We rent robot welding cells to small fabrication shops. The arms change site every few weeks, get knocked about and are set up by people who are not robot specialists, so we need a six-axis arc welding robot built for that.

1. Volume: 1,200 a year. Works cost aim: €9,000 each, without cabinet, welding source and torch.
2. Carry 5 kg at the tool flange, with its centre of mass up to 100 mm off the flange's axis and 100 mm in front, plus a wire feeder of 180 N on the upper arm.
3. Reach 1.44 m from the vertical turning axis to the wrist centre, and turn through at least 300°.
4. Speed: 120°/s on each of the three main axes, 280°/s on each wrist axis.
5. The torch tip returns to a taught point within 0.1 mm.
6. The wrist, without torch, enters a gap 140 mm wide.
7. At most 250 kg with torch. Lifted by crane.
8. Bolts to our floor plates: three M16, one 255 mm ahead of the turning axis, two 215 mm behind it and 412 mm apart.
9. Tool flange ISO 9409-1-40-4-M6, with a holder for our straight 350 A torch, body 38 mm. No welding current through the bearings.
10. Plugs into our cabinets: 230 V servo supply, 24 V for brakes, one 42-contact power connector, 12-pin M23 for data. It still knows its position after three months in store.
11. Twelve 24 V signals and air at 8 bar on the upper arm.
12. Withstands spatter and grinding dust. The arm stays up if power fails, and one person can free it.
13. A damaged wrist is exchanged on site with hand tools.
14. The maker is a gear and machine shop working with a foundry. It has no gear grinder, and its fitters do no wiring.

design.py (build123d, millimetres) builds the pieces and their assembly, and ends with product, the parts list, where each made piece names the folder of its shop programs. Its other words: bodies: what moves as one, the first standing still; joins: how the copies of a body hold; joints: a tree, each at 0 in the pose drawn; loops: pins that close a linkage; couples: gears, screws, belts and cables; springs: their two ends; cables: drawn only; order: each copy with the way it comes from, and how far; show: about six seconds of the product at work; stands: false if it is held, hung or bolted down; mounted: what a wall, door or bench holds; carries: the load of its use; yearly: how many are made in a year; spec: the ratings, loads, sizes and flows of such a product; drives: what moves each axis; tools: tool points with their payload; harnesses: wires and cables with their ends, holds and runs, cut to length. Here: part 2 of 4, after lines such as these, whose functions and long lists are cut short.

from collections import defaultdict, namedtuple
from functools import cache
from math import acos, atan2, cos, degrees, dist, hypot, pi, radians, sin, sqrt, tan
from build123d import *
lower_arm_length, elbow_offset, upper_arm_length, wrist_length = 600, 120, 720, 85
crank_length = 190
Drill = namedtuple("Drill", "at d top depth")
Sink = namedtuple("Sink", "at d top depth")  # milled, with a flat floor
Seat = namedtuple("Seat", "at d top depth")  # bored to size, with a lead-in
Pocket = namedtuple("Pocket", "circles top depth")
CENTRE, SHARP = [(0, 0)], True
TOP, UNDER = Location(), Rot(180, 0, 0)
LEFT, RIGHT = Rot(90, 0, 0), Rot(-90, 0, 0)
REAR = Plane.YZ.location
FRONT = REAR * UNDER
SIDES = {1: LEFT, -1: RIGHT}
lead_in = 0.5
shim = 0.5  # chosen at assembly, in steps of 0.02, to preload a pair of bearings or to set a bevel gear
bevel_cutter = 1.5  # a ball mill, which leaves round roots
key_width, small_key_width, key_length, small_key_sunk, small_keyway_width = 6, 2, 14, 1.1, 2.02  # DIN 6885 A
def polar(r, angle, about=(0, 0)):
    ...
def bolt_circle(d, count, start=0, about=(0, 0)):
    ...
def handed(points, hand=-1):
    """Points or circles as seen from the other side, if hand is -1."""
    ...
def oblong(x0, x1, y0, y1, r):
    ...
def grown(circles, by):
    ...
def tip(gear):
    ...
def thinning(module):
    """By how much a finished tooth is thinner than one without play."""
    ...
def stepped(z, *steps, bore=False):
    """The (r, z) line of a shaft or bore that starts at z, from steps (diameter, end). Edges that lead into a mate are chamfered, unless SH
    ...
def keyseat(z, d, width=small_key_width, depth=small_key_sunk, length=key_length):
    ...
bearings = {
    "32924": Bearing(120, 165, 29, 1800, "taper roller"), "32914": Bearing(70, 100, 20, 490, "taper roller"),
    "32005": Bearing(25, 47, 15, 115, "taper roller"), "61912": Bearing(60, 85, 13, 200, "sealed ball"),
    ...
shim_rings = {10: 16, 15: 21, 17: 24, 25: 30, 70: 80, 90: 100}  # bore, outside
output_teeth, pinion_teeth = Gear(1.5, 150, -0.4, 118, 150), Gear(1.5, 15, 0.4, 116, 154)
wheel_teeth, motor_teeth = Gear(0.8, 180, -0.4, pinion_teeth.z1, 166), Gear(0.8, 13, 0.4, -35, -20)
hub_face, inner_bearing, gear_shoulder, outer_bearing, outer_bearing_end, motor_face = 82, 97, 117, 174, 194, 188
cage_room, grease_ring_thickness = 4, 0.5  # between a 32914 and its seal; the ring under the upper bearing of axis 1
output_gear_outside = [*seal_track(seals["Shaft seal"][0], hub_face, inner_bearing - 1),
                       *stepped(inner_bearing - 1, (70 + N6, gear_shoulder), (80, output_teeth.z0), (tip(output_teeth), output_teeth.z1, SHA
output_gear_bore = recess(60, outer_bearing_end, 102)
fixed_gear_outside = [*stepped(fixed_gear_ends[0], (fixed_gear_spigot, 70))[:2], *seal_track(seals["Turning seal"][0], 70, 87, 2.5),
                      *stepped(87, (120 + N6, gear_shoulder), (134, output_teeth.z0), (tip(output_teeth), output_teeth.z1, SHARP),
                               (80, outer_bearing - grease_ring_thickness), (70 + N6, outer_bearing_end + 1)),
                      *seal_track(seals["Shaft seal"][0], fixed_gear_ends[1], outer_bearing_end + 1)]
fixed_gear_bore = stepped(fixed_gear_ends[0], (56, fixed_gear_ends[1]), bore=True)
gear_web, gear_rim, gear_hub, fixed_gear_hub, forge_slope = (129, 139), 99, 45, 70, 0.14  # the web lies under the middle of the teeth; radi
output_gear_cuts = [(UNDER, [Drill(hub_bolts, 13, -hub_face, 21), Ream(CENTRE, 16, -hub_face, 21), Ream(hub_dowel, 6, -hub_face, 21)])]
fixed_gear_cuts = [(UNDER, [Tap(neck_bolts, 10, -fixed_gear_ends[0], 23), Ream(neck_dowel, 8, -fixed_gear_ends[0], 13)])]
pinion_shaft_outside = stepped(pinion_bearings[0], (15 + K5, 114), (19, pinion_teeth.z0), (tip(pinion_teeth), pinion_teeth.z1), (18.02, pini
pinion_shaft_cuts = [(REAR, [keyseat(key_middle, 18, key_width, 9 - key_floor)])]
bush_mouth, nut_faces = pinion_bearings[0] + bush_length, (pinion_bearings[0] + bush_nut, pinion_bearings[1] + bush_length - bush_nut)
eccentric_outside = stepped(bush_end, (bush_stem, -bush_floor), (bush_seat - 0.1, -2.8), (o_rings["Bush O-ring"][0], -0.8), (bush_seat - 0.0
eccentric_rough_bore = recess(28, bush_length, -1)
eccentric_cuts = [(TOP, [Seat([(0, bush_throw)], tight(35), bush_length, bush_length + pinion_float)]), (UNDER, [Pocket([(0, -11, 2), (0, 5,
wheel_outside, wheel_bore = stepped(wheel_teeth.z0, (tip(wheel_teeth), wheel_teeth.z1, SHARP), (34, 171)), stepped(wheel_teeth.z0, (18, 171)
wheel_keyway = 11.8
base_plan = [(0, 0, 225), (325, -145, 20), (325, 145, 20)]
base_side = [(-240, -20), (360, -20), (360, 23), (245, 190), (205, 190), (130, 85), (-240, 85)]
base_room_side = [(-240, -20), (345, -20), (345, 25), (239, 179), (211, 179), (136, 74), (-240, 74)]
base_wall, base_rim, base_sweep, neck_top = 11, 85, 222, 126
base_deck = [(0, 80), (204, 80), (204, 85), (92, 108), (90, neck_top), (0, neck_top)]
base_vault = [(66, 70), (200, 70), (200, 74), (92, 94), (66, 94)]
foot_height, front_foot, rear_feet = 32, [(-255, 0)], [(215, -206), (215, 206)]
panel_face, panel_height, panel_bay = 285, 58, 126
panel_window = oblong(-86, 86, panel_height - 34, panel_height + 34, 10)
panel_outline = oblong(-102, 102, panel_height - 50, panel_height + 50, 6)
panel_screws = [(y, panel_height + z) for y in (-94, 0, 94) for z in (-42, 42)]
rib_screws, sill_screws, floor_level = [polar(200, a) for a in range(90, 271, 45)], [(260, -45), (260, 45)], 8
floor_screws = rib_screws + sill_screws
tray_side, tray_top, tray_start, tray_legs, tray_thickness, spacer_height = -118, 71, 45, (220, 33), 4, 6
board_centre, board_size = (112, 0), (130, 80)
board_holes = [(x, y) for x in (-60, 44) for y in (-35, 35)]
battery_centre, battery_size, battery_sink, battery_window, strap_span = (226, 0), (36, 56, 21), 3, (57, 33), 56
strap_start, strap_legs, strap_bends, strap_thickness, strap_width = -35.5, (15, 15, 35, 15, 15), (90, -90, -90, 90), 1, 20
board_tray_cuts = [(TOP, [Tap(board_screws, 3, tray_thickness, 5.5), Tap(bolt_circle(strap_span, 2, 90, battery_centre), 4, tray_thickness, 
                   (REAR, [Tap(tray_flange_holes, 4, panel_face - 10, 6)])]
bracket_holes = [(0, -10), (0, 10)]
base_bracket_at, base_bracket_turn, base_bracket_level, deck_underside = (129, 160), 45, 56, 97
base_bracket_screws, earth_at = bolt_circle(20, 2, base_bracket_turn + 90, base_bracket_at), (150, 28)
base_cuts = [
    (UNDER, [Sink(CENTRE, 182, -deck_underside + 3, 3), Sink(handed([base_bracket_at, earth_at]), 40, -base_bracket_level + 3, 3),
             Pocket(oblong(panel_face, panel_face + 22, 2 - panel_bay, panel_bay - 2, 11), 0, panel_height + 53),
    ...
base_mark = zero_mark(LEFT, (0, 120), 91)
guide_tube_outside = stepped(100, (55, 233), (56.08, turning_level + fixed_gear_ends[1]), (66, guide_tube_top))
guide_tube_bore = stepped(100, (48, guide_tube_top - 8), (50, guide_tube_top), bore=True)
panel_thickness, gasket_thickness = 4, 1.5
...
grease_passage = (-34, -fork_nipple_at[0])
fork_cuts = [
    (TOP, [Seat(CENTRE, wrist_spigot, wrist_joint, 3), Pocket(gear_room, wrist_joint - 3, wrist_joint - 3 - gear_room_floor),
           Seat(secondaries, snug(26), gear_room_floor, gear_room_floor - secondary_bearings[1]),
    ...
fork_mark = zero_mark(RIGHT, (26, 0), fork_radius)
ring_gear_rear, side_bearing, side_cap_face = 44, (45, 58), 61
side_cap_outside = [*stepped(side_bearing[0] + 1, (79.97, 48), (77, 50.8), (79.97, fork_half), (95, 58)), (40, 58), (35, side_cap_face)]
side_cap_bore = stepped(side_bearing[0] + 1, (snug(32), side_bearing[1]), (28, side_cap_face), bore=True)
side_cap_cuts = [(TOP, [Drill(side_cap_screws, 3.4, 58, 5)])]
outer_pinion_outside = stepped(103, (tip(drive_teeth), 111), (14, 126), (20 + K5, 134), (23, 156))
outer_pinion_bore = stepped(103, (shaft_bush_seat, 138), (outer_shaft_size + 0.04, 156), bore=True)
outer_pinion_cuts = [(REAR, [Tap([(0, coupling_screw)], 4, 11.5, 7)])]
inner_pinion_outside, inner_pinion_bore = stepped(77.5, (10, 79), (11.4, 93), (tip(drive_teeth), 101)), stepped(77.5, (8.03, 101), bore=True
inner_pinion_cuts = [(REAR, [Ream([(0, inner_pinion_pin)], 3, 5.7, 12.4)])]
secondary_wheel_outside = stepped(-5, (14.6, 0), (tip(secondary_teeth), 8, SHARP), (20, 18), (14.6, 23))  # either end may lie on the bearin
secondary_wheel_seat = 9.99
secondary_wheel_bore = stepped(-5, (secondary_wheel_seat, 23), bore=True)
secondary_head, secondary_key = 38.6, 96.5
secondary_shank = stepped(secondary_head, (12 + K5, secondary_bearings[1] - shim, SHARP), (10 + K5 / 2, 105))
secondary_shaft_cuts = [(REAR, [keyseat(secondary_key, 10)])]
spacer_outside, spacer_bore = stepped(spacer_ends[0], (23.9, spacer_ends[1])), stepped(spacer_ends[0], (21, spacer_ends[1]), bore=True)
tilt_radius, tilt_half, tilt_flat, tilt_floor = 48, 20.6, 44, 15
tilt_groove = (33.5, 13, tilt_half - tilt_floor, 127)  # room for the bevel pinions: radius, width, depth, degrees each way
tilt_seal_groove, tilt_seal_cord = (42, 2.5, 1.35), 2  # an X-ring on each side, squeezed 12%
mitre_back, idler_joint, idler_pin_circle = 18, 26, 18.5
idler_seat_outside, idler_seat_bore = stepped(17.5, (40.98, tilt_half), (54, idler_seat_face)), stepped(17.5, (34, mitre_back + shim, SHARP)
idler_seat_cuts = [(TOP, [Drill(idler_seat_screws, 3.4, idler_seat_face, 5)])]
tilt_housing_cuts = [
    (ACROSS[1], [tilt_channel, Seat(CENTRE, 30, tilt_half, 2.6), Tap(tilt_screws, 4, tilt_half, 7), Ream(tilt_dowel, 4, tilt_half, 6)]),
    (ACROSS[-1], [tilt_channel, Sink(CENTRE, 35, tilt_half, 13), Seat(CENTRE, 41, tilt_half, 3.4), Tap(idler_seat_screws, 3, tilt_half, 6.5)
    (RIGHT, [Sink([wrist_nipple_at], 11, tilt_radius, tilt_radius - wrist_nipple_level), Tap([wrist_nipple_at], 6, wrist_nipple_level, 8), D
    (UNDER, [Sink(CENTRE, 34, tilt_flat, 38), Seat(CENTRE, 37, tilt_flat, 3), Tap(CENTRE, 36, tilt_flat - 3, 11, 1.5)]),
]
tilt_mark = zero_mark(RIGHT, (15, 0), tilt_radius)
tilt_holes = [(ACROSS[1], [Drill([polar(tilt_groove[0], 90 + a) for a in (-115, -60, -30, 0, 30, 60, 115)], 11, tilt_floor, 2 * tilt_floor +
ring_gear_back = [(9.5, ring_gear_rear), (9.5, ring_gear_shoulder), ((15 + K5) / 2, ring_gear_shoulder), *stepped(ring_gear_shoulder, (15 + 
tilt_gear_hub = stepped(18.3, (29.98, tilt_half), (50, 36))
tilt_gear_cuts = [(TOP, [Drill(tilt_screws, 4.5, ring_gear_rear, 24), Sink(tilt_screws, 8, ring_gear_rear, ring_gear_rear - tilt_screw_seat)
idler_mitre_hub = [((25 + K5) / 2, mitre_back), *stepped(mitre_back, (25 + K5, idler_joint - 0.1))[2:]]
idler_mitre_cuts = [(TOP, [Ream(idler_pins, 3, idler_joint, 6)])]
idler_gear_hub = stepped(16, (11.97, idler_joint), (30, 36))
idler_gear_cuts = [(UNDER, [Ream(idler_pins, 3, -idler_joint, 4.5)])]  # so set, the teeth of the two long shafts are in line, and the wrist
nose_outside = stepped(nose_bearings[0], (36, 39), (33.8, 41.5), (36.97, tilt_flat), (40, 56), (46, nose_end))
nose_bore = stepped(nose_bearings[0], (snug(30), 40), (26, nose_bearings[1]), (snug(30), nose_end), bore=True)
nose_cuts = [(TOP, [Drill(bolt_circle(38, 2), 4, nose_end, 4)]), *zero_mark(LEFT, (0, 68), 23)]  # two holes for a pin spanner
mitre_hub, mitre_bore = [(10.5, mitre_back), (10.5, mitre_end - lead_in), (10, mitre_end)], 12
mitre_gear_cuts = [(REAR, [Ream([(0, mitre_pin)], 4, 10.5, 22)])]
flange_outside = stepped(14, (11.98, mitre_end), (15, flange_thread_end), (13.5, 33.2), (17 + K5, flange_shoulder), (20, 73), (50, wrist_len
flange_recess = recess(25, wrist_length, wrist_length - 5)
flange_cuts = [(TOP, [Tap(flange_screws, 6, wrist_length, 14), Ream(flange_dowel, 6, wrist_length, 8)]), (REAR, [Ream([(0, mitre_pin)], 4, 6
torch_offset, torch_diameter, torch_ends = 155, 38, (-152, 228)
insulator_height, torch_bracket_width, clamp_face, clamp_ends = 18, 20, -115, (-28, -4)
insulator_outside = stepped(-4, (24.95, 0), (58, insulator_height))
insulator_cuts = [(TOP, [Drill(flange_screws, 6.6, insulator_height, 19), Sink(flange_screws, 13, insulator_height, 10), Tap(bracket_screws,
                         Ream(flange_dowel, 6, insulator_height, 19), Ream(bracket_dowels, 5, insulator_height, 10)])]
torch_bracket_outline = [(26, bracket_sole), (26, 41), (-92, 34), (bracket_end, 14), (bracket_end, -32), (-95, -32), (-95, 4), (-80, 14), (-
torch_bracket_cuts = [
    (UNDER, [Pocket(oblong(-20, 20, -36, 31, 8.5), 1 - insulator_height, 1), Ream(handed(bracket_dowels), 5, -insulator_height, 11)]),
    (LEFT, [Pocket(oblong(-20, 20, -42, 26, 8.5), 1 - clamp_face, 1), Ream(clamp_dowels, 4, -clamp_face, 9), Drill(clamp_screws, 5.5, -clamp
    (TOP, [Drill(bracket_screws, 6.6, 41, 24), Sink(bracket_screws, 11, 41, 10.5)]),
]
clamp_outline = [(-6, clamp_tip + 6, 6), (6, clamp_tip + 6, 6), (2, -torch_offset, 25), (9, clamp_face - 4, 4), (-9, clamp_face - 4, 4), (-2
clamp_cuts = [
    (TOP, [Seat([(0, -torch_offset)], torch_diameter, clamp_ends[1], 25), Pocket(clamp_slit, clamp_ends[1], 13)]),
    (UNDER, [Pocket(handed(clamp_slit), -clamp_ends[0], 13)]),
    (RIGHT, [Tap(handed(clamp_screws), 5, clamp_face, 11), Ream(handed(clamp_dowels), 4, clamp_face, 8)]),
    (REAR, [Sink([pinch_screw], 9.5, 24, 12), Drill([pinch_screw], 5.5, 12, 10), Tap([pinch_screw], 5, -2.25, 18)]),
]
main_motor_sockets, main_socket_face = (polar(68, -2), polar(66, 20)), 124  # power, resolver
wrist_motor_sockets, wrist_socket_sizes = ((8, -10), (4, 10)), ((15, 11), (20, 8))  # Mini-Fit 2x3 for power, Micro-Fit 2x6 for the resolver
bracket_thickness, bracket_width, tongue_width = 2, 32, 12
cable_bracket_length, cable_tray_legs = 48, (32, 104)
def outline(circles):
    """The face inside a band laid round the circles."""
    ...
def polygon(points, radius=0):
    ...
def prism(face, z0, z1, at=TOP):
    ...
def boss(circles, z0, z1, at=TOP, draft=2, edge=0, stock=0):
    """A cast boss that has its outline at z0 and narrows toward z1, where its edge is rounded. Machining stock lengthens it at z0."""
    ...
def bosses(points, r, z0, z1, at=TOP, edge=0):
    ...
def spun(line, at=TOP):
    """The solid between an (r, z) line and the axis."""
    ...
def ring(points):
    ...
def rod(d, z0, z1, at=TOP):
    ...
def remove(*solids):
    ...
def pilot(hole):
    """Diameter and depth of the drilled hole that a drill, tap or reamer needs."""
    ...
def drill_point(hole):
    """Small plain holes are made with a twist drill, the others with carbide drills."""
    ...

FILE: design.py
def hole_line(hole):
    r, floor = hole.d / 2, -hole.depth
    if isinstance(hole, Sink):
        return [(r, floor), (r, 0)]
    if isinstance(hole, Seat):
        return [(r, floor), (r, -lead_in), (r + lead_in, 0)]
    d, depth = pilot(hole)
    point = [(0, -depth - (d / 2 / tan(radians(drill_point(hole) / 2)) if d <= 25 else 0)), (d / 2, -depth)]
    return point + ([] if isinstance(hole, Drill) else [(d / 2, floor), (r, floor)]) + [(r, 0)]


def machine(cuts):
    """Cuts the listed holes, seats and pockets from the part that is being built."""
    tools = []
    for face, features in cuts:
        for cut in features:
            if isinstance(cut, Pocket):
                tools.append(prism(outline(cut.circles), cut.top - cut.depth, cut.top + 0.1, face))
            else:
                hole = spun(hole_line(cut))
                tools += [face * Pos(x, y, cut.top) * hole for x, y in cut.at]
    if tools:
        remove(*tools)


def half_tooth(module, teeth, shift, play, r):
    """Half the angle that a 20 degree involute tooth takes up at radius r."""
    pressure = radians(20)
    local = acos(min(1, module * teeth / 2 * cos(pressure) / r))
    return degrees((pi / 2 + 2 * shift * tan(pressure) - play / module) / teeth + tan(pressure) - pressure - tan(local) + local)


def cut_teeth(gear):
    """Gives the blank its spur teeth, one of them on +X. Under the base circle a flank is radial; on a large wheel one arc follows the involute."""
    outer, root = tip(gear) / 2, tip(gear) / 2 - 2.25 * gear.module
    pinion, foot = gear.teeth < 20, max(root, gear.module * gear.teeth / 2 * cos(radians(20)))
    radii = [foot + (outer + 0.05 * pinion - foot) * share for share in ((0, 0.5, 1) if gear.teeth > 60 else (0, 0.1, 0.25, 0.45, 0.7, 1))]
    halves, sides = [half_tooth(gear.module, gear.teeth, gear.shift, thinning(gear.module), r) for r in radii], []
    for middle, side in [(360 * k / gear.teeth, side) for k in range(gear.teeth) for side in (-1, 1)]:
        flank, bottom = [polar(r, middle + side * h) for r, h in zip(radii, halves)], polar(root, middle + side * halves[0])
        curve = Edge.make_three_point_arc(*flank) if len(flank) == 3 else Edge.make_spline([Vector(p) for p in flank])
        sides.append(([bottom, flank[-1]][::-side], [curve, Edge.make_line(bottom, flank[0])][::side] if foot > root else [curve]))
    toothed = Wire([e for (a, edges), (b, _) in zip(sides, sides[1:] + sides[:1]) for e in (*edges, Edge.make_line(a[1], b[0]))])
    if pinion:
        remove(prism(Face(Wire.make_circle(outer + 1), [toothed]), gear.z0, gear.z1))
    else:
        remove(ring([(root - 1, gear.z0), (outer + 1, gear.z0), (outer + 1, gear.z1), (root - 1, gear.z1)]))
        add(prism(Face(toothed, [Wire.make_circle(root - 1)]), gear.z0, gear.z1))


def on_cone(bevel, height, across=0, share=1):
    """A point of the back cone, height above the pitch cone, drawn in toward the apex to a share of its distance."""
    cone = atan2(bevel.teeth, bevel.mate)
    r, z = bevel.module * bevel.teeth / 2 + height * cos(cone), bevel.module * bevel.mate / 2 - height * sin(cone)
    return Vector(r * share, across * share, bevel.apex + z * share)


def cone_distance(bevel):
    return bevel.module * hypot(bevel.teeth, bevel.mate) / 2


def toe(bevel):
    return 1 - bevel.face / cone_distance(bevel)


def bevel_tip(bevel):
    return (bevel.addendum + bevel.shift) * bevel.module


def bevel_blank(bevel):
    """The (r, z) line of the teeth's tips, from toe to heel."""
    return [(p.X, p.Z) for p in (on_cone(bevel, bevel_tip(bevel), 0, share) for share in (toe(bevel), 1))]


def bevel_gap(bevel):
    """Half a tooth gap on the back cone as (height, across): the root, then the flank from its foot to its top."""
    teeth = bevel.teeth / cos(atan2(bevel.teeth, bevel.mate))
    radius = bevel.module * teeth / 2

    def flank(height):
        x, y = polar(radius + height, 180 / teeth - half_tooth(bevel.module, teeth, bevel.shift, thinning(bevel.module), radius + height))
        return x - radius, y

    for step in range(300):
        foot, above = flank(-step / 100), flank(0.01 - step / 100)
        slope = atan2(above[1] - foot[1], above[0] - foot[0])
        if foot[1] / cos(slope) <= bevel_cutter / 2 / toe(bevel) + 0.02:
            break
    return [(foot[0] + foot[1] * tan(slope) - foot[1] / cos(slope), 0), *[flank((bevel_tip(bevel) + 0.2 + step / 100) * k / 5 - step / 100) for k in range(6)]]


def gap_end(bevel):
    """The radius at which the gaps of a flat gear end, square to its face."""
    return on_cone(bevel, bevel_tip(bevel), 0, toe(bevel) - bevel.run_in / cone_distance(bevel)).X + 0.1 if bevel.teeth > 2 * bevel.mate else 0


def cut_bevel_teeth(bevel):
    """Cuts straight bevel teeth, one of them on +X."""
    sections = []
    for share in (toe(bevel) - bevel.run_in / cone_distance(bevel), 1 + bevel.run_out / cone_distance(bevel)):
        (root, *left), (_, *right) = ([on_cone(bevel, h, side * a, share) for h, a in bevel_gap(bevel)] for side in (1, -1))
        sections.append(Wire([Edge.make_spline(left[::-1]), Edge.make_three_point_arc(left[0], root, right[0]),
                              Edge.make_spline(right), Edge.make_three_point_arc(right[-1], on_cone(bevel, bevel_tip(bevel) + 0.5, 0, share), left[-1])]))
    gap = Solid.make_loft(sections, ruled=True)
    if gap_end(bevel):
        gap -= rod(2 * gap_end(bevel), 0, 100)
    remove(*[Rot(0, 0, 360 * (k + 0.5) / bevel.teeth) * gap for k in range(bevel.teeth)])


def turned(outside, bore=None, cuts=(), teeth=None):
    """A lathe piece: its outside, its bore, its teeth, then what the mill adds."""
    with BuildPart() as part:
        add(spun(outside))
        if bore:
            remove(spun(bore))
        if teeth:
            cut_teeth(teeth)
        machine(cuts)
    return part.part


def casting(cuts, body, *rooms):
    """A cast piece: its body, less what the cores keep free, machined."""
    with BuildPart() as part:
        add(body)
        if rooms:
            remove(*rooms)
        machine(cuts)
    return part.part


def folded(legs, angles, thickness, width):
    """A strip that starts along +X with its underside on z = 0: straight legs, and bends of one thickness' inner radius, or one and a half above 3 mm (up if positive)."""
    with BuildPart(mode=Mode.PRIVATE) as strip:
        with BuildLine(Plane.XZ) as path:
            line = Line((0, thickness / 2), (legs[0], thickness / 2))
            for leg, angle in zip(legs[1:], angles):
                arc = JernArc(line @ 1, line % 1, bend_radius(thickness) + thickness / 2, angle)
                line = Line(arc @ 1, arc @ 1 + (arc % 1) * leg)
        with BuildSketch(Plane.YZ):
            Rectangle(width, thickness, align=(Align.CENTER, Align.MIN))
        sweep(path=path.wire())
    return strip.part


def bend_radius(thickness):
    return thickness * (1.5 if thickness > 3 else 1)


# ================================================================ Base
@cache
def base_body(stock=0):
    with BuildPart() as body:
        add(boss(base_plan, 0, 200, stock=stock))
        add(prism(polygon(base_side), -250, 250, LEFT), mode=Mode.INTERSECT)
        fillet([e for e in body.edges() if e.bounding_box().min.Z > 30 and e.bounding_box().size.Y > 200 and e.geom_type == GeomType.LINE and e.center().Z > 80], 20)
        fillet([e for e in body.edges() if e.bounding_box().min.Z > 30 and not (e.geom_type == GeomType.LINE and e.bounding_box().size.Y > 200 and e.center().Z > 80)], 8)
        remove(spun([(base_sweep - 8, base_rim), (base_sweep, base_rim + 8), (base_sweep + 6, 200)]))
        remove(boss(oblong(panel_face + 0.5, 420, -panel_bay - 3, panel_bay + 3, 12), 200, -10, draft=1))
        add(spun(base_deck[:-2] + [(r, z + stock) for r, z in base_deck[-2:]]))
        add(boss([(-208, 0, 7), (-90, 0, 7)], 80, 114, edge=3))  # the rib that stops axis 1
        add(boss([(*front_foot[0], 27), (-205, 0, 42)], 0, foot_height, edge=4, stock=stock))
        for hand in SIDES:
            add(boss(handed([(110, 170, 30), (310, 150, 22), (*rear_feet[1], 27)], hand), 0, foot_height, edge=4, stock=stock))
    return body.part


@cache
def base_room(stock=0):
    """The hollow under the base, with ribs and bosses standing in it, and the window behind the sockets"""
    with BuildPart() as room:
        add(boss(grown(base_plan, -base_wall), -10, 200))
        add(prism(polygon(base_room_side), -250, 250, LEFT), mode=Mode.INTERSECT)
        remove(spun([(base_sweep, base_rim - base_wall), (base_sweep + base_wall, base_rim), (base_sweep + base_wall + 6, 200)]))
        remove(prism(outline(oblong(panel_face - 10, 420, -200, 200, 12)), -20, 200))
        add(spun(base_vault))
        add(prism(outline(panel_window), panel_face - 20, panel_face + 30, REAR))
        for x, y in rib_screws:
            remove(boss([(x / 2, y / 2, 5), (1.08 * x, 1.08 * y, 5)], 100, 50, edge=2), boss([(x, y, 12), (1.08 * x, 1.08 * y, 12)], 100, floor_level))
        remove(*[boss([(x, y, 10), (panel_face - 8, y, 10)], 23, floor_level) for x, y in sill_screws])
        remove(boss([(*p, 9) for p in base_bracket_screws], 100, base_bracket_level - stock), *bosses([earth_at], 11, 100, base_bracket_level - stock))
    return room.part


def make_base():
    return casting(base_cuts + base_mark, base_body(), base_room())


def make_floor_plate():
    with BuildPart() as part:
        extrude(outline([(0, 0, 211), (260, -148, 12), (260, 148, 12)]), 1.5)
        with Locations(*floor_screws):
            Hole(5.5 / 2)
    return part.part


def connector_plate_blank():
    with BuildSketch(mode=Mode.PRIVATE) as blank:
        add(outline(panel_outline))
        with Locations(power_socket_at):
            RectangleRounded(*power_cutout, 2, mode=Mode.SUBTRACT)
        with Locations(*panel_screws):
            Circle(5.5 / 2, mode=Mode.SUBTRACT)
    return blank.sketch.face()


def make_connector_plate():
    with BuildPart() as part:
        extrude(connector_plate_blank(), panel_thickness)
        machine(connector_plate_cuts)
    return part.part


def make_gasket():
    with BuildPart() as part:
        extrude(outline(panel_outline), gasket_thickness)
        extrude(outline(panel_window), gasket_thickness, mode=Mode.SUBTRACT)
        with Locations(*panel_screws):
            Hole(5.5 / 2)
    return part.part


def make_measurement_board():
    with BuildPart() as part:
        with BuildSketch():
            Rectangle(*board_size)
        extrude(amount=1.6)
        with Locations(*board_holes):
            Hole(3.2 / 2)
    return part.part


def make_board_tray():
    with BuildPart() as part:
        add(Pos(tray_start, 0, 0) * folded(tray_legs, [90], tray_thickness, board_size[1]))
        with BuildSketch(), Locations(battery_centre):
            Rectangle(*battery_window)
        extrude(amount=tray_thickness, mode=Mode.SUBTRACT)
        machine(board_tray_cuts)
    return part.part


def make_guide_tube():
    return turned(guide_tube_outside, guide_tube_bore)


# ================================================================ Frame and main gears
def neck(inset=0):
    """The waist that flows from the round hub into the two gear housings."""
    with BuildPart(mode=Mode.PRIVATE) as waist:
        for z, front, rear, width, corner in neck_sections:
            side = [(front + inset + width / 2 * tan(radians(frame_draft)), inset - width / 2), (rear - inset, inset - width / 2)]
            with BuildSketch(Plane.XY.offset(z)) as section:
                Polygon((front + inset, 0), *side, *handed(side), align=None)
                fillet(section.vertices().sort_by(Axis.X)[1:], corner - inset)
        loft()
        remove(prism(outline(oblong(-housing_inner - 2 - inset, housing_inner + 2 + inset, hub_top - 1 - inset, 500, 24 + inset)), -300, 300, REAR))
    return waist.part


def gear_housing(hand, stock=0):
    return boss(handed(grown(housing_outline, -1), hand), housing_joint, housing_inner, SHOULDER * SIDES[hand], draft=-frame_draft, edge=16, stock=stock)


@cache
def frame_body(stock=0):
    with BuildPart() as body:
        add(boss(hub_plan, frame_sole, hub_top, draft=1, edge=8, stock=2 * stock))
        add(neck())
        add(bosses(CENTRE, hub_boss_radius, hub_top - 5, hub_boss_top + stock) + bosses([turning_pinion], 26, hub_top - 5, turning_nuts[1] + 3, edge=3))
        add(boss(motor_pad(turning_motor, turning_motor_angle, 1), hub_top - 12, turning_face + stock))
        add(bosses([frame_buffer_at], 15, hub_top - 5, frame_pads + stock) + bosses(turning_filler, 16, hub_top - 5, 248, edge=2))
        for hand, side in SIDES.items():
            add(gear_housing(hand, stock))
            add(boss(handed(lug_outline, hand), housing_joint, lug_inner, SHOULDER * side, edge=3, stock=stock))
            add(bosses(CENTRE, 60, 100, 84, SHOULDER * side, 4) + bosses(handed([side_pinion], hand), 15, 100, nut_faces[0] - stock, SHOULDER * side))
        for hand, x, top in stop_pads:
            add(prism(outline(handed(oblong(x - 18, x + 18, top - 36, top, 5), hand)), stop_pad_face, housing_inner + 3, SHOULDER * SIDES[hand]))
    return body.part


@cache
def housing_room(hand, stock=0):
    """The oil space of a side housing"""
    with BuildPart() as room:
        add(boss(handed(grown(housing_outline, -frame_wall), hand), housing_joint + 5, housing_inner + frame_wall, edge=10))
        remove(*[boss(handed([(*at, 11), (*polar(28, way, at), 11)], hand), housing_inner, housing_joint + 6) for at, way in rim_places + dowel_places])
        remove(*bosses(CENTRE, 60, housing_inner, bush_mouth + stock), *bosses(handed([side_pinion], hand), 25, housing_inner, bush_mouth + stock))
        remove(*bosses([(x, hand * (top - 18)) for side, x, top in stop_pads if side == hand], 34, housing_inner, 109))  # behind the stops
    return SHOULDER * SIDES[hand] * room.part


@cache
def hub_room(stock=0):
    """The oil space of axis 1, which rises into the waist"""
    with BuildPart() as room:
        add(neck(frame_wall + 1))
        remove(*[prism(outline(grown(housing_outline, -1)), -200, 200, SHOULDER * LEFT)])
        add(boss(grown(hub_plan, -frame_wall), hub_joint - 7, hub_top - frame_wall, draft=1, edge=4))
        remove(*bosses(sump_bolts + sump_dowels, 10.5, 200, hub_joint - 8))
        remove(*bosses(CENTRE, hub_boss_radius, 240, turning_cup[0] - stock), *bosses([turning_pinion], 25, 240, turning_bush_mouth - stock),
               boss(motor_pad(turning_motor, turning_motor_angle, 1), 240, turning_face - 18))
    return room.part


def make_frame():
    return casting(frame_cuts + knock_out_cuts + stop_cuts + nipple_cuts + frame_marks, frame_body(), hub_room(), housing_room(1), housing_room(-1))


def gear_cover_body(hand, stock=0):
    with BuildPart() as body:
        add(boss(handed(grown(housing_outline, -1), hand), housing_joint, cover_face, draft=14, edge=12, stock=stock))
        add(boss(handed(motor_pad(side_motor, train_angle, side_pad_margin), hand), 160, motor_face + stock, draft=1.5, stock=160 - housing_joint + stock))
        add(boss([(0, 0, cap_radius + 4)], cover_face - 2, cap_face + stock, draft=8))
        add([boss([(0.8 * x, 0.8 * y, cap_ear + 7), (x, y, cap_ear + 3)], cover_face - 2, cap_face + stock, draft=8) for x, y in handed(cap_screws, hand)])
        add(boss(handed(cover_rib, hand), cover_face - 5, cover_face + 4, draft=8, edge=2))
        add(bosses(handed([side_pinion], hand), 31, cover_face - 2, 198, edge=3) + bosses(handed(oil_plugs, hand), 17, cover_face - 6, 187, edge=2))
    return body.part


def gear_cover_room(hand, stock=0):
    with BuildPart() as room:
        add(boss(handed(grown(housing_outline, -9.5), hand), housing_joint - 5, cover_face - frame_wall, draft=14, edge=5))
        remove(*bosses(handed(rim_bolts + rim_dowels, hand), 13.5, cover_face, housing_joint - 6))
        remove(*bosses(CENTRE, 62, cover_face, 171), *bosses(handed([side_pinion], hand), 25, cover_face, 173 - stock),
               boss(handed(motor_pad(side_motor, train_angle, 1), hand), cover_face, 170))
        add(boss([(0, 0, 47)], 165, 210))
    return room.part


def make_left_gear_cover():
    return casting(gear_cover_cuts(1), gear_cover_body(1), gear_cover_room(1))


def make_right_gear_cover():
    return casting(gear_cover_cuts(-1), gear_cover_body(-1), gear_cover_room(-1))


def bottom_cover_body(stock=0):
    with BuildPart() as body:
        add(boss(hub_plan, hub_joint, sump_floor, draft=3, edge=9, stock=stock))
        add(bosses(CENTRE, 98, sump_floor + 2, sump_boss_end, edge=5) + bosses(stop_pin_at, 24, sump_floor + 9, sump_boss_end))
        add(bosses([turning_pinion], 25, sump_floor + 2, turning_nuts[0] - 2.5, edge=1))
    return body.part


def bottom_cover_room():
    with BuildPart() as sump:
        add(boss([(*turning_pinion, 62)], hub_joint + 4, 158, draft=5, edge=3))
        remove(*bosses(CENTRE, 100, 150, 180), boss([(0, 0, 26), (*turning_pinion, 26)], 150, 180))
        add(boss([(0, 0, 72)], hub_joint + 4, 120))
    return sump.part


def make_bottom_cover():
    return casting(bottom_cover_cuts + bottom_cover_mark, bottom_cover_body(), bottom_cover_room())


def make_joint_shim():
    with BuildPart() as part:
        extrude(outline(hub_plan), shim)
        extrude(outline(grown(hub_plan, -joint_shim_width)), shim, mode=Mode.SUBTRACT)
        with Locations(*sump_bolts, *sump_dowels):
            Hole(9 / 2)
    return part.part


def gear_dish(hub, web, mouth):
    """The section of a forged hollow between hub and rim."""
    run = forge_slope * abs(mouth - web)
    return [(hub - run, mouth), (hub, web), (gear_rim, web), (gear_rim + run, mouth)]


def dished_gear(outside, bore, cuts, lower_hub):
    with BuildPart() as part:
        add(spun(outside))
        dishes = gear_dish(gear_hub, gear_web[1], max(z for r, z in outside if r > 36)), gear_dish(lower_hub, gear_web[0], output_teeth.z0)[::-1]
        add(spun(dishes[0][1::-1]))
        for section in dishes:
            with BuildSketch(Plane.XZ) as dish:
                Polygon(*section, align=None)
                fillet([v for v in dish.vertices() if round(v.Y) in gear_web], 6)
            revolve(axis=Axis.Z, mode=Mode.SUBTRACT)
        remove(spun(bore))
        machine(cuts)
        cut_teeth(output_teeth)
    return part.part


def make_fixed_gear():
    return dished_gear(fixed_gear_outside, fixed_gear_bore, fixed_gear_cuts, fixed_gear_hub)


def make_output_gear():
    return dished_gear(output_gear_outside, output_gear_bore, output_gear_cuts, gear_hub)


def make_pinion_shaft():
    return turned(pinion_shaft_outside, cuts=pinion_shaft_cuts, teeth=pinion_teeth)


def make_eccentric_bush():
    return turned(eccentric_outside, eccentric_rough_bore, eccentric_cuts)


def make_first_wheel():
    with BuildPart() as part:
        add(spun(wheel_outside))
        remove(spun(wheel_bore))
        with BuildSketch(Plane.XY.offset(wheel_teeth.z0)):
            Rectangle(wheel_keyway, key_width, align=(Align.MIN, Align.CENTER))
        extrude(amount=20, mode=Mode.SUBTRACT)
        cut_teeth(wheel_teeth)
    return part.part


def bearing_cap_outline():
    with BuildSketch(mode=Mode.PRIVATE) as sketch:
        Circle(cap_radius)
        add([outline([(0.8 * x, 0.8 * y, cap_ear + 4), (x, y, cap_ear)]) for x, y in bearing_cap_holes])
        fillet([v for v in sketch.vertices() if abs(hypot(v.X, v.Y) - cap_radius) < 0.01], 11)
    return sketch.sketch.face()


def make_bearing_cap():
    with BuildPart() as part:
        add(spun(bearing_cap_outside))
        extrude(bearing_cap_outline(), 300, both=True, mode=Mode.INTERSECT)
        remove(spun(bearing_cap_bore))
        machine(bearing_cap_cuts)
    return part.part


def make_stack_lid():
    with BuildPart() as part:
        extrude(outline([(0, 0, stack_lid_radius)]), stack_lid_thickness)
        with Locations(stack_at):
            Hole(stack_diameter / 2 + 0.1)
        with Locations(*stack_screws):
            Hole(5.5 / 2)
    return part.part


def make_stack_tube():
    with BuildPart() as part:
        extrude(outline([(0, 0, stack_diameter / 2)]), stack_top - hub_boss_top)
        Hole(stack_diameter / 2 - stack_wall)
    return part.part


def make_stop_pin():
    return turned(stop_pin_outside)


# ================================================================ Lower arm, linkage and springs
def both_ways(circles, half, edge, at=LEFT, draft=1.5):
    """A casting that is drafted to both sides of its parting."""
    return [boss(circles, 0, way * half, at, draft, edge) for way in (1, -1)]


@cache
def lower_arm_body(stock=0):
    with BuildPart() as body:
        add(both_ways(arm_outline, arm_half, 14))
        add(both_ways([(0, 0, arm_hub_radius)], arm_hub_half, 6))
        add(both_ways([(0, lower_arm_length, 24)], arm_head_half + stock, 0))
        add(bosses(CENTRE, 58, 50, hub_face + stock, RIGHT) + bosses(CENTRE, 52, 50, 61 + stock, LEFT))
        add(both_ways([(*arm_ridge, 7), (-55, arm_ridge[1] - 14, 10)], 46, 4))
        add(both_ways(oblong(10, arm_pad_face, *arm_pad_ends, 5), 48, 3))
        add(boss(handed(arm_hub_pad), 0, arm_hub_half - 8, RIGHT, edge=2))
        add(boss(handed(arm_stop_lug), arm_half, hub_face - 1, RIGHT, edge=2))
    return body.part


@cache
def lower_arm_room():
    with BuildPart() as hub:
        add(both_ways([(0, 0, arm_hub_radius - arm_wall - 1)], arm_hub_half - 9, 4))
        add(prism(polygon(arm_hub_mouth), 9 - arm_hub_half, arm_hub_half - 9, LEFT))
        remove(*bosses(CENTRE, 52, 56, 45, LEFT))
    with BuildPart() as room:
        add(both_ways(grown(arm_outline, -arm_wall), arm_half - arm_wall, 9))
        remove(*[boss([(0, hand * lower_arm_length, 25)], 50, 27, side, draft=5, edge=3) for hand, side in SIDES.items()])
        add(hub.part)
        add([prism(outline(arm_front_window), -100, -30, REAR), prism(outline(arm_rear_window), 20, 60, REAR)])
        add(prism(outline(oblong(-26, 26, 606, 660, 6)), -60, 30, REAR))
        add(rod(72, 30, 90, LEFT))
        remove(*[rod(13, -60, 60, LEFT * Pos(*at)) for at in arm_tie_bars])
        remove(*[prism(outline([(x + 2, y, 4.2), (x + 2, y + way * 32, 4.2)]), -6, 6, LEFT) for (x, y), way in zip(arm_tie_bars, (1, -1))])
    return room.part


def make_lower_arm():
    return casting(lower_arm_cuts + arm_fixture_cuts + lower_arm_mark, lower_arm_body(), lower_arm_room())


@cache
def crank_body(stock=0):
    with BuildPart() as body:
        add(boss(crank_outline, crank_inner, crank_outer, edge=3))
        add(bosses(CENTRE, 37, crank_outer - 2, hub_face + stock) + bosses([(crank_length, 0)], 24, crank_inner, 46, edge=3))
        add(boss([(0, 0, 35 + stock)], crank_inner, 48 - stock) if stock else spun(crank_journal))
    return body.part


def make_crank():
    return casting(crank_cuts + crank_mark, crank_body())


@cache
def rod_body():
    with BuildPart() as body:
        add(both_ways([(*p, rod_width / 2) for p in rod_ends], rod_thickness / 2, 3, TOP, 2))
        for p in rod_ends:
            add(both_ways([(*p, rod_eye)], rod_eye_width / 2, 2, TOP, 2))
        remove(*[boss([(0, 50, 12), (0, lower_arm_length - 50, 12)], way * 11, way * 3.5, draft=20, edge=3) for way in (1, -1)])
        remove(*[boss([(*p, 16)], way * 13, 0, draft=4) for p in rod_ends for way in (1, -1)])
    return body.part


def make_parallel_rod():
    return casting(rod_cuts + rod_fixture_cuts, rod_body())


def make_rod_pin():
    return turned(rod_pin_outside, cuts=rod_pin_cuts)


def make_stub_shaft():
    return turned(stub_shaft_outside, cuts=stub_shaft_cuts)


def make_seal_ring():
    return turned(seal_ring_outside, seal_ring_bore)


def make_spring_pin():
    return turned(spring_pin_outside, cuts=spring_pin_cuts)

def make_spring_bush():
    return turned(spring_bush_outside, spring_bush_bore)


def make_balance_spring():
    with BuildPart() as part:
        add(rod(spring_outside, 0, spring_length))
        Hole(spring_outside / 2 - spring_wire)
        remove(*[rod(47, spring_wire / 2, 30, Pos(0, 0, z) * side) for z in (hook_reach, spring_length - hook_reach) for side in SIDES.values()])  # its hooks
    return part.part


def make_lifting_eye():
    foot, radius = lifting_eye_foot, bend_radius(lifting_eye_thickness) + lifting_eye_thickness
    leg = Pos(foot[1], 0, radius) * Rot(0, -lifting_eye_angle, 0) * Pos(0, 0, -radius)
    with BuildPart() as part:
        add(Pos(foot[0], 0, 0) * folded((foot[1] - foot[0], lifting_eye_leg), [lifting_eye_angle], lifting_eye_thickness, lifting_eye_width))
        remove(rod(20.5, 0, lifting_eye_thickness), prism(outline(lifting_eye_slot), -1, 7, leg))
    return part.part


# ================================================================ Upper arm
@cache
def elbow_housing_body(stock=0):
    ends = {barrel_front: -stock, case_joint: stock}
    with BuildPart() as cheeks:
        add(both_ways(cheek_outline, cheek_outer, 4))
        remove(prism(outline(oblong(-cheek_inner, cheek_inner, -100, 86, 6)), -200, 200, REAR))
    with BuildPart() as gusset:
        add(boss(gusset_outline, *gusset_faces, LEFT, edge=4))
        remove(*both_ways(gusset_arm_room, cheek_inner, 14, draft=0))
        remove(prism(outline(gusset_run_out), -50, 100))
        remove(boss(gusset_case_room, crank_length, case_joint - gusset_relief, BARREL, draft=0, edge=8))
    with BuildPart() as body:
        add(spun([(r, z + ends.get(z, 0)) for r, z in barrel_profile], BARREL))
        add(boss([(25, roll_pinion[1], 27), (*roll_pinion, 25)], case_joint, -4, BARREL, edge=5, stock=stock))
        add([cheeks.part, gusset.part])
        add([boss(lever_outline, cheek_inner, 75, LEFT, edge=5), boss(lever_rib, 72, 79, LEFT, draft=8, edge=2)])
        for front, rear, height, _ in top_pads:
            add(both_ways(oblong(front, rear, elbow_offset + 52, elbow_offset + height, 3), top_pad_half, 2, draft=1))
        add(bosses([(crank_length, 0)], 22, cheek_inner + 2, 80, LEFT, 2) + bosses([(crank_length, 0)], 19, cheek_inner + 2, 46, LEFT, 2))
        for hand, side in SIDES.items():
            add(bosses(CENTRE, 35, cheek_inner + 2, cheek_face + stock, side) + bosses(handed(side_bosses, hand), 15, 50, side_boss_face + stock, side))
    return body.part


def make_elbow_housing():
    """The foundry hardens the casting to T6 before it is machined."""
    return casting(elbow_housing_cuts + top_pad_cuts + elbow_housing_mark, elbow_housing_body(), spun(barrel_room, BARREL))


def belt_room(z0, z1):
    """The space round the three belts"""
    with BuildPart(mode=Mode.PRIVATE) as room:
        add(boss(grown(case_outline, -7), z0, z1, draft=3, edge=3))
        remove(*[boss([(x, y, 9), (1.3 * x, 1.3 * y, 9)], z1 + (z1 - z0) / 10, z0 + (z0 - z1) / 10) for x, y in case_bolts + case_dowels])
    return room.part


def belt_case_body(stock=0):
    return boss(case_outline, carrier_joint, case_joint - stock, draft=3, stock=stock)


def belt_case_room():
    return belt_room(carrier_joint + 4, 55)


def make_belt_case():
    return casting(belt_case_cuts + window_cuts, belt_case_body(), belt_case_room())


def motor_carrier_body(stock=0):
    return boss(grown(case_outline, -1.5), carrier_joint, carrier_face + stock, draft=3, stock=stock)


def motor_carrier_room(stock=0):
    rim_screws = [at for at in wrist_motor_screws if hypot(*at) > 90]
    return belt_room(carrier_joint - 4, 98) - bosses(CENTRE, 13, 99, 97 - stock) - bosses(rim_screws, 6, 99, 90)


def make_motor_carrier():
    return casting(motor_carrier_cuts, motor_carrier_body(), motor_carrier_room())


def rear_cover_body(stock=0):
    with BuildPart() as body:
        add(boss(rear_cover_outline, 0, rear_cover_depth, edge=3, stock=stock))
        add(bosses([rear_gland_at], 20.5, rear_cover_depth - 1, rear_cover_depth + 2 + stock))
    return body.part


def rear_cover_room():
    with BuildPart() as room:
        add(boss(grown(rear_cover_outline, -4), -4, rear_cover_depth - 4, edge=3))
        remove(*[boss([(*at, 8), (*polar(12, angle, at), 9)], rear_cover_depth, -5) for at, angle in zip(rear_cover_screws, wrist_motor_turns)])
    return room.part


def make_rear_cover():
    return casting(rear_cover_cuts, rear_cover_body(), rear_cover_room())


def make_motor_end_plate():
    with BuildPart() as part:
        extrude(outline(rear_cover_outline), end_plate_thickness)
        with Locations(*wrist_motors):
            Hole(46 / 2)
        with Locations(*rear_cover_screws):
            Hole(rear_cover_hole / 2)
    return part.part


def make_arm_tube():
    with BuildPart() as part:
        add(rod(tube_diameter, *tube_ends))
        remove(rod(tube_diameter - 2 * tube_wall, *tube_ends))
        machine(arm_tube_cuts)
    return part.part


def make_tube_spindle():
    return turned(spindle_outside, spindle_bore, spindle_cuts + spindle_mark)


def make_tube_flange():
    return turned(tube_flange_outside, tube_flange_bore, tube_flange_cuts)


def make_tube_boss():
    return turned(tube_boss_outside, cuts=tube_boss_cuts)


def make_tube_gear():
    return turned(tube_gear_outside, tube_gear_bore, tube_gear_cuts, tube_gear_teeth)


def make_tube_pinion():
    return turned(tube_pinion_outside, cuts=tube_pinion_cuts, teeth=tube_pinion_teeth)


def belt_groove(diameter):
    """The groove on +X of a pulley: a round root, and a radius at each tip."""
    (width, depth, radius), rim = pulley_groove, diameter / 2
    with BuildSketch(mode=Mode.PRIVATE) as groove:
        with BuildLine():
            root = CenterArc((rim - depth + width / 2, 0), width / 2, 90, 180)
            tips = [JernArc(root @ end, (1, 0), radius, way * 90) @ 1 for end, way in ((0, 1), (1, -1))]
            Polyline(tips[0], *[p + (1, 0) for p in tips], tips[1])
        make_face()
    return groove.sketch.face()


def cut_grooves(diameter, count):
    remove(*[prism(belt_groove(diameter), 0, pulley_width, Rot(0, 0, 360 * k / count)) for k in range(count)])


def keyway_top(bore):
    return round(bore / 2 + small_key_width - small_key_sunk + 0.2, 1)


def keyway(bore):
    side = [(0, -small_keyway_width / 2), (keyway_top(bore), -small_keyway_width / 2)]
    return prism(polygon(side + handed(side)), -10, 30)


def pulley(bore):
    with BuildPart() as part:
        add(spun(pulley_outside))
        remove(spun(pulley_bore_line(bore)), keyway(bore))
        cut_grooves(pulley_diameter, pulley_teeth)
    return part.part


def pulley_bore_line(bore):
    return stepped(pulley_outside[0][1], (bore, pulley_outside[-1][1]), bore=True)


def make_pulley():
    return pulley(pulley_bore)


def make_outer_pulley():
    return pulley(outer_pulley_bore)


def make_inner_pulley():
    return pulley(inner_pulley_bore)


def make_outer_shaft():
    return turned(outer_shaft_outside, outer_shaft_bore, outer_shaft_cuts + shaft_bush_cuts)


def make_inner_shaft():
    return turned(inner_shaft_outside, cuts=inner_shaft_cuts)


def make_user_plate():
    with BuildPart() as part:
        extrude(polygon(user_plate_outline, 4), user_plate_thickness)
        with Locations(*side_bosses):
            Hole(9 / 2)
        with Locations(*user_box_screws):
            Hole(6.4 / 2)
    return part.part


def make_user_box():
    with BuildPart() as part:
        extrude(outline(user_box_outline), user_box_depth)
        machine(user_box_cuts)
    return part.part


# ================================================================ Wrist
def fork_gap_solid():
    with BuildSketch(mode=Mode.PRIVATE) as slot:
        with BuildLine():
            Polyline(*fork_slot[5:], *fork_slot[:4])
            ThreePointArc(*fork_slot[3:6])
        make_face()
    return prism(slot.sketch.face(), -fork_cast_gap, fork_cast_gap, REAR)


@cache
def fork_body(stock=0):
    front, seat, floor = fork_pocket
    with BuildPart() as body:
        for z, across, high, corner in fork_sections:
            with BuildSketch(Plane.XY.offset(z)):
                RectangleRounded(across, high, corner)
        loft()
        for hand in SIDES:
            remove(*[prism(outline(handed(oblong(front, seat + 8, floor, 60, 4), hand)), floor, 60, side * Rot(0, 0, 90)) for side in ACROSS.values()])
        add(rod(wrist_collar, seat, wrist_joint + stock))
        add(rod(2 * fork_radius, -fork_half - stock, fork_half + stock, REAR))
    return body.part


def make_wrist_fork():
    with BuildPart() as part:
        add(fork_body())
        remove(fork_gap_solid(), rod(2 * fork_faced, -fork_gap, fork_gap, REAR))
        machine(fork_cuts + fork_mark)
    return part.part


def make_side_cap():
    return turned(side_cap_outside, side_cap_bore, side_cap_cuts)


def make_outer_pinion():
    return turned(outer_pinion_outside, outer_pinion_bore, outer_pinion_cuts, outer_pinion_teeth)


def make_inner_pinion():
    return turned(inner_pinion_outside, inner_pinion_bore, inner_pinion_cuts, inner_pinion_teeth)


def make_secondary_wheel():
    with BuildPart() as part:
        add(spun(secondary_wheel_outside))
        remove(spun(secondary_wheel_bore), keyway(secondary_wheel_seat))
        cut_teeth(secondary_teeth)
    return part.part


def make_bearing_spacer():
    return turned(spacer_outside, spacer_bore)


def make_bearing_retainer():
    with BuildPart() as part:
        extrude(outline(grown(gear_room, -0.6)), 2)
        Hole(18 / 2)
        with Locations(*secondaries):
            Hole(22 / 2)
        with Locations(*retainer_screws, grease_passage):
            Hole(5.5 / 2)
    return part.part


def make_secondary_shaft():
    return bevel_gear(bevel_pinion, secondary_shaft_cuts, secondary_shaft_outside())


def secondary_shaft_outside():
    blank = bevel_blank(bevel_pinion)
    return [*blank, (8, secondary_head), *secondary_shank]


def ring_gear_outside(hub):
    blank = bevel_blank(bevel_ring)
    return [*hub[:-2], (hub[-2][0], blank[0][1]), *blank, (blank[1][0], ring_gear_rear - lead_in), (blank[1][0] - lead_in, ring_gear_rear), *ring_gear_back]


def mitre_lines(hub):
    """The outside and the bore of a mitre gear."""
    blank = bevel_blank(mitre)
    return [*blank, (blank[1][0], mitre_back), *hub], [(mitre_bore / 2, blank[0][1]), *stepped(0, (mitre_bore, hub[-1][1]), bore=True)[2:]]


def bevel_gear(bevel, cuts, outside, bore=None):
    with BuildPart() as part:
        add(spun(outside))
        if bore:
            remove(spun(bore))
        cut_bevel_teeth(bevel)
        machine(cuts)
    return part.part


def make_tilt_gear():
    return bevel_gear(bevel_ring, tilt_gear_cuts, ring_gear_outside(tilt_gear_hub))


def make_idler_gear():
    return bevel_gear(bevel_ring, idler_gear_cuts, ring_gear_outside(idler_gear_hub))


def make_idler_mitre():
    return bevel_gear(mitre, idler_mitre_cuts, *mitre_lines(idler_mitre_hub))


def make_mitre_gear():
    return bevel_gear(mitre, mitre_gear_cuts, *mitre_lines(mitre_hub))


def make_idler_seat():
    return turned(idler_seat_outside, idler_seat_bore, idler_seat_cuts)


def pinion_groove():
    radius, width, _, reach = tilt_groove
    with BuildSketch(mode=Mode.PRIVATE) as groove:
        with BuildLine(mode=Mode.PRIVATE):
            path = CenterArc((0, 0), radius, 90 - reach, 2 * reach)
        SlotArc(path, width)
    return groove.sketch.face()


def make_tilt_housing():
    radius, width, depth = tilt_seal_groove
    with BuildPart() as part:
        add(rod(2 * tilt_radius, -tilt_half, tilt_half, REAR))
        split(bisect_by=Plane.XY.offset(-tilt_flat))
        for side in ACROSS.values():
            remove(prism(pinion_groove(), tilt_floor, tilt_half, side), side * Pos(0, 0, tilt_half - depth) * make_ring(2 * radius - width, 2 * radius + width, depth))
        machine(tilt_housing_cuts + tilt_holes + tilt_mark)
    return part.part


def make_wrist_nose():
    return turned(nose_outside, nose_bore, nose_cuts)


def make_tool_flange():
    return turned(flange_outside, flange_recess, flange_cuts)


# ================================================================ Torch holder
def make_tool_insulator():
    return turned(insulator_outside, cuts=insulator_cuts)


def make_torch_bracket():
    with BuildPart() as part:
        extrude(REAR * polygon(torch_bracket_outline, 5), torch_bracket_width / 2, both=True)
        machine(torch_bracket_cuts)
    return part.part


def make_torch_clamp():
    with BuildPart() as part:
        add(prism(outline(clamp_outline), *clamp_ends))
        machine(clamp_cuts)
    return part.part


# ================================================================ Cable brackets
def angle_bracket(legs):
    """A foot with two holes about the origin, and an upright tongue that cables are tied to."""
    with BuildPart() as part:
        add(Pos(-8, 0, 0) * folded(legs, [90], bracket_thickness, bracket_width))
        for hand in SIDES:
            remove(prism(polygon(handed([(8, bracket_width / 2), (18, tongue_width / 2), (200, tongue_width / 2), (200, 20), (8, 20)], hand)), 0, 200))
        with Locations(*bracket_holes):
            Hole(5.5 / 2)
    return part.part


def make_cable_bracket():
    side = [(-8, -bracket_width / 2), (8, -bracket_width / 2), (18, -tongue_width / 2), (cable_bracket_length, -tongue_width / 2)]
    with BuildPart() as part:
        extrude(polygon(side + handed(side), 2), bracket_thickness)
        with Locations(*bracket_holes):
            Hole(5.5 / 2)
    return part.part


def make_cable_tray():
    return angle_bracket(cable_tray_legs)


def make_battery_strap():
    with BuildPart() as part:
        add(Pos(strap_start, 0, 0) * folded(strap_legs, strap_bends, strap_thickness, strap_width))
        with Locations(*bolt_circle(strap_span, 2)):
            Hole(4.5 / 2)
    return part.part


# ================================================================ Bought parts
SCREW_HEADS = {"ISO4762": {3: (5.5, 3, 2.5), 4: (7, 4, 3), 5: (8.5, 5, 4), 6: (10, 6, 5), 8: (13, 8, 6), 10: (16, 10, 8), 12: (18, 12, 10)},
               "ISO7380": {3: (5.7, 1.65, 2), 4: (7.6, 2.2, 2.5), 5: (9.5, 2.75, 3), 8: (14, 4.4, 5)}}


def hexagon(across_flats, z0, z1):
    return prism(polygon(bolt_circle(across_flats / cos(radians(30)), 6)), z0, z1)


def make_screw(standard, d, length):
    with BuildPart() as part:
        if standard == "ISO4017":
            add([rod(d, -length, 0), hexagon(1.5 * d + (d < 16), 0, 0.625 * d)])
        else:
            head, height, key = SCREW_HEADS[standard][d]
            crown = [(head / 2, 0.9 * height), (0.45 * head, height)] if standard == "ISO4762" else [(head / 2, 0.15 * height), (0.42 * head, 0.5 * height), (0.23 * head, height)]
            add(spun([(0.4 * d, -length), (d / 2, 0.1 * d - length), (d / 2, 0), (head / 2, 0), *crown]))
            remove(hexagon(key, 0.45 * height, height))
    return part.part


def make_set_screw(d, length):
    with BuildPart() as part:
        add(spun([(d / 2 - 0.45, -length), (d / 2, 0.45 - length), (d / 2, 0)]))
        remove(hexagon(d / 2, -2, 0))
    return part.part


def make_dowel(d, length):
    return spun(stepped(0, (d, length)))


def make_roll_pin(length):
    return turned(stepped(0, (3.06, length)), [(0.9, 0), (0.9, length)]) - Pos(1.5, 0, 0) * Box(3, 0.3, 3 * length)


def make_ring(bore, outside, width):
    return ring([(bore / 2, 0), (outside / 2, 0), (outside / 2, width), (bore / 2, width)])


def make_bearing_ring(size, inner):
    """One ring of a bearing. The inner ring carries the balls or rollers; a taper bearing's cone has its back face at z = 0, and its cage stands out at the other end.
    In an NJ bearing the outer ring carries the rollers, and the inner ring has its one rib at z = 0."""
    bore, outside, width, _, kind = bearings[size]
    at = lambda shares: [(bore / 2 + a * (outside - bore) / 2, b * width) for a, b in shares]
    middle, section = (bore + outside) / 4, (outside - bore) / 2
    with BuildPart() as part:
        if kind == "taper roller":
            add(ring(at([(0, 0), (0.45, 0), (0.45, 0.16), (0.8, 0.22), (0.64, 0.88), (0.6, 0.88), (0.55, 1.1), (0.36, 1.1), (0.36, 0.84), (0.3, 0.84), (0.3, 1), (0, 1)]
                        if inner else [(0.812, 0.2), (1, 0.2), (1, 1), (0.618, 1)])))
        elif kind == "cylindrical roller":
            add(ring(at([(0, 0), (0.34, 0), (0.34, 0.2), (0.215, 0.2), (0.215, 1), (0, 1)] if inner
                        else [(0.62, 0), (1, 0), (1, 1), (0.62, 1), (0.62, 0.8), (0.217, 0.8), (0.217, 0.2), (0.62, 0.2)])))
        elif kind == "needle roller":
            add(ring(at([(0, 0), (0.3, 0), (0.3, 0.2), (0.74, 0.2), (0.74, 0.8), (0.3, 0.8), (0.3, 1), (0, 1)] if inner
                        else [(0.62, 0), (1, 0), (1, 1), (0.62, 1), (0.62, 0.805), (0.744, 0.805), (0.744, 0.195), (0.62, 0.195)])))
        elif inner:
            add(ring(at([(0, 0), (0.32, 0), (0.32, 1), (0, 1)])))
            if kind:
                add(Pos(0, 0, width / 2) * Solid.make_torus(middle, 0.22 * section))
        else:
            add(ring(at([(0.34, 0.05), (0.72, 0.05), (0.72, 0), (1, 0), (1, 1), (0.72, 1), (0.72, 0.95), (0.34, 0.95)])))
            if kind:
                remove(Pos(0, 0, width / 2) * Solid.make_torus(middle, 0.22 * section + 0.04))
    return part.part


def make_seal(bore, outside, width):
    r, R, t = bore / 2, outside / 2 + 0.1, min(1, (outside - bore) / 12)  # its rubber case is over size
    return ring([(r + t, 0), (R, 0), (R, width), (R - 2 * t, width), (R - 2 * t, 2 * t), (r + 3 * t, 2 * t), (r + 3 * t, width - t), (r, width - t), (r, width - 2 * t)])


def make_tilt_seal():
    with BuildPart() as part:
        with BuildSketch(Plane.XZ), Locations((tilt_seal_groove[0], tilt_seal_cord / 2)):
            Rectangle(0.7 * tilt_seal_cord, 0.7 * tilt_seal_cord)
            with GridLocations(0.6 * tilt_seal_cord, 0.6 * tilt_seal_cord, 2, 2):
                Circle(0.2 * tilt_seal_cord)
        revolve(axis=Axis.Z)
    return part.part


def make_shim(bore):
    return make_ring(bore + 0.1, shim_rings[bore] - 0.2, shim)


def make_grommet():
    """Its cap, which sheds spatter, lies on the stack at z = 0."""
    bore, plug = grommet_bore / 2, stack_diameter / 2 - stack_wall + 1.4
    return ring([(bore, 5 - grommet_length), (plug - 2, 5 - grommet_length), (plug, 9 - grommet_length), (plug, 0), (stack_diameter / 2, 0), (stack_diameter / 2, 2), (bore, 5)])


def make_grease_ring():
    """Clamped under the cone, with its rim against the cup."""
    t = grease_ring_thickness
    return ring([(35.05, -t), (48.8, -t), (48.8, 3.95), (48.8 - t, 3.95), (48.8 - t, 0), (35.05, 0)])


def make_grease_nipple():
    with BuildPart() as part:
        add([spun(stepped(-6, (6, 1))), hexagon(7, 0, 3)])
        remove(spun([(0.8, -6), (0.8, 1.5), (2.8, 3)]))
    return part.part


def make_end_cap(d, width):
    r = d / 2 + 0.1
    return ring([(r - 1.5, 0), (r - 0.5, 0), (r, 0.5), (r, width), (0, width), (0, width - 1.5), (r - 1.5, width - 1.5)])


def make_spacer(d, stud_length, across_flats, height, tap_depth):
    with BuildPart() as part:
        add([rod(d, -stud_length, 0), hexagon(across_flats, 0, height)])
        remove(rod(d, height - tap_depth, height))
    return part.part


def make_o_ring(bore, cord):
    return Solid.make_torus((bore + cord) / 2, cord / 2)


def make_key(width):
    return prism(outline(oblong(-width / 2, width / 2, -key_length / 2, key_length / 2, width / 2)), 0, width)


def make_oil_plug():  # DIN 908 M16 x 1.5
    with BuildPart() as part:
        add(spun(stepped(-9, (16, 0), (21, 3))))
        remove(hexagon(8, -4, 3))
    return part.part


def make_locknut(d, outside, width):  # DIN 981
    with BuildPart() as part:
        add(ring([(d / 2, 0), (d / 2 + 3, 0), (outside / 2, 2), (outside / 2, width), (d / 2, width)]))
        with PolarLocations(outside / 2, 4):
            Box(4, 5, 14, mode=Mode.SUBTRACT)
    return part.part


def make_pin_locknut():  # ISO 8675
    with BuildPart() as part:
        add(hexagon(30, 0, 10))
        add(spun([(14.5, 0), (17.5, 1.7), (17.5, 8.3), (14.5, 10)]), mode=Mode.INTERSECT)
        Hole(10)
    return part.part


def make_retaining_ring():
    with BuildPart() as part:
        add(make_ring(12, 23, 1.3))
        Box(12, 10, 4, align=(Align.MIN, Align.CENTER, Align.CENTER), mode=Mode.SUBTRACT)
    return part.part


def make_main_motor_housing():
    with BuildPart() as part:
        add(spun([(46.5, -6), (47.48, -5.4), (47.48, -4.6), (46, -4.6), (46, -1.8), (47.48, -1.8), (47.48, 10), (48, 12), (54, 20), (54, 134)]))
        add(boss([(*main_motor_sockets[0], 14), (*main_motor_sockets[1], 11), *[(*polar(31, a), 39) for a in (90, 180, 270)]], 132, 158, edge=4))
        remove(*[prism(outline([(motor_bolt_circle / 2, 0, 7), (80, 0, 16)]), 10, 160, Rot(0, 0, 45 + 90 * k)) for k in range(4)])
        extrude(outline(motor_pad((0, 0), 0)), 10)
        add(boss([(0, 0, 26)], 157, 162, draft=10, edge=2))
        for at, d in zip(main_motor_sockets, (17, 12)):
            add(rod(d, main_socket_face, 133, Pos(*at)))
        remove(*[rod(9, 0, 10, Pos(*at)) for at in bolt_circle(motor_bolt_circle, 4, 45)])
        remove(*[Pos(0, 0, z) * make_ring(106.4, 110, 1) for z in (26, 116)])  # the joints of its end shields
        add(prism(outline(oblong(-17, 17, -84, -62, 2)), 50, 54.6, FRONT))  # the rating plate
        for at in bolt_circle(90, 4, 45):  # the screws of its cover
            add(Pos(*at, 158) * make_screw("ISO7380", 4, 8))
        remove(spun([(10.05, -6), (10.05, 14), (45, 14), (45, 112), (7.55, 112), (7.55, 122), (45, 122), (45, 144)]))
    return part.part


def make_main_motor_rotor():
    return turned(stepped(-35, (tip(motor_teeth), -20), (12, -12), (20, 14.2), (26, 26), (50, 74), (20, 84), (66, 88), (20, 111.8), (15, 124), (24, 138)), teeth=motor_teeth)


def make_wrist_motor_housing():
    with BuildPart() as part:
        add(spun(stepped(-3, (50, 0), (82, 8), (78, wrist_motor_length))))
        remove(*[prism(outline([(35, 0, 5), (45, 0, 6)]), 8, wrist_motor_length, Rot(0, 0, 45 + 90 * k)) for k in range(4)])
        remove(*[rod(6.6, 0, 8, Pos(*at)) for at in bolt_circle(70, 4, 45)])
        remove(Pos(0, 0, 22) * make_ring(70, 80, 124), Pos(0, 0, 153) * make_ring(76.4, 80, 1))  # the stator, between its end shields
        add([prism(outline(oblong(-10, 10, 66, 108, 2)), 32, 35.6, Rot(0, 0, angle) * REAR) for angle in (-15, 75)])  # rating and warning plates
        for at in bolt_circle(71, 4, 20):  # tie rods and their nuts
            add(spun([(2.5, 21), (2.5, 139), (3.3, 139), (3.3, 147)], Pos(*at)))
        remove(spun([(6.05, -3), (6.05, 12), (28, 12), (28, 124), (5.05, 124), (5.05, 132), (28, 132), (28, 152)]))
        remove(*[prism(outline(oblong(x - a / 2, x + a / 2, y - b / 2, y + b / 2, 0.5)), 155, wrist_motor_length) for (x, y), (a, b) in zip(wrist_motor_sockets, wrist_socket_sizes)])
        remove(rod(4, wrist_motor_length - 10, wrist_motor_length, Pos(wrist_motor_hole, 0)))
    return part.part


def make_wrist_motor_rotor():
    return turned(stepped(-51, (7.98, -12), (12, 12.2), (16, 22), (29, 88), (12, 99), (42, 102), (12, 123.8), (10, 134), (17, 148)), cuts=[(REAR, [keyseat(-31, 8, length=36)])])


def make_motor_pulley():
    with BuildPart() as part:
        add(rod(motor_pulley_diameter, 0, pulley_width))
        cut_grooves(motor_pulley_diameter, motor_pulley_teeth)
        add(spun([(11.5, pulley_width), (11.5, pulley_width + 0.8), (7, pulley_width + 0.8), (7, 16)]))
        Hole(4)
        remove(keyway(8))
    return part.part


def make_belt(span):  # without its teeth
    wheels = [(0, 0, pulley_diameter / 2), (span, 0, motor_pulley_diameter / 2)]
    with BuildPart() as part:
        extrude(outline(grown(wheels, belt_back)), belt_width)
        extrude(outline(wheels), belt_width, mode=Mode.SUBTRACT)
    return part.part


def make_torch_body():
    return spun([(8, torch_ends[0]), (17, -138), (17, -50), (torch_diameter / 2, -46), (torch_diameter / 2, 84), (13, 104)])


def make_torch_neck():
    return rod(25, 104, 116)


def make_torch_nozzle():
    """The gas nozzle, with the contact tip standing in it."""
    return spun([(17, 116), (17, 170), (14, 178), (14, 204), (10, torch_ends[1]), (8, torch_ends[1]), (12, 202), (12, 150), (4, 150), (4, 220), (2, 226)])

def make_torch_plug():
    """The hose's Euro connector, with the end of its tail at z = -20."""
    return spun([(7.5, -20), (7.5, 14), (15, 34), (15, 52), (19, 54), (19, 72), (16, 72), (16, 60), (7, 60), (7, 70)])


def make_hose_clip():
    with BuildPart() as part:
        extrude(outline(oblong(-9, 9, -9, 20, 2)), 2)
        add(rod(19, -9, 9, Pos(0, 20, 9.6) * REAR))
        remove(rod(15, -9, 9, Pos(0, 20, 9.6) * REAR), rod(8.4, 0, 2))
    return part.part


def make_buffer():
    return spun([(3, -10), (3, 0), (12.5, 0), (12.5, 6), (11, 8)])


def make_stop_buffer():
    return spun([(4, -10), (4, 0), (15, 0), (15, 13), (13.5, 15)])


def make_battery():
    return prism(outline(oblong(-battery_size[0] / 2, battery_size[0] / 2, -battery_sink, battery_size[2] - battery_sink, 8)), -battery_size[1] / 2, battery_size[1] / 2, LEFT)


def make_power_socket():
    with BuildPart() as part:
        extrude(outline(oblong(-46.5, 46.5, -21.5, 21.5, 4)), 4)
        extrude(outline(oblong(-36.5, 36.5, -21.5, 21.5, 6)), 28)
        remove(prism(outline(oblong(-33.5, 33.5, -18.5, 18.5, 3)), 6, 28))
        add(prism(outline(oblong(-28.5, 28.5, -16, 16, 2)), -14, 20))
        with GridLocations(83, 32, 2, 2):
            Hole(4.5 / 2)
    return part.part
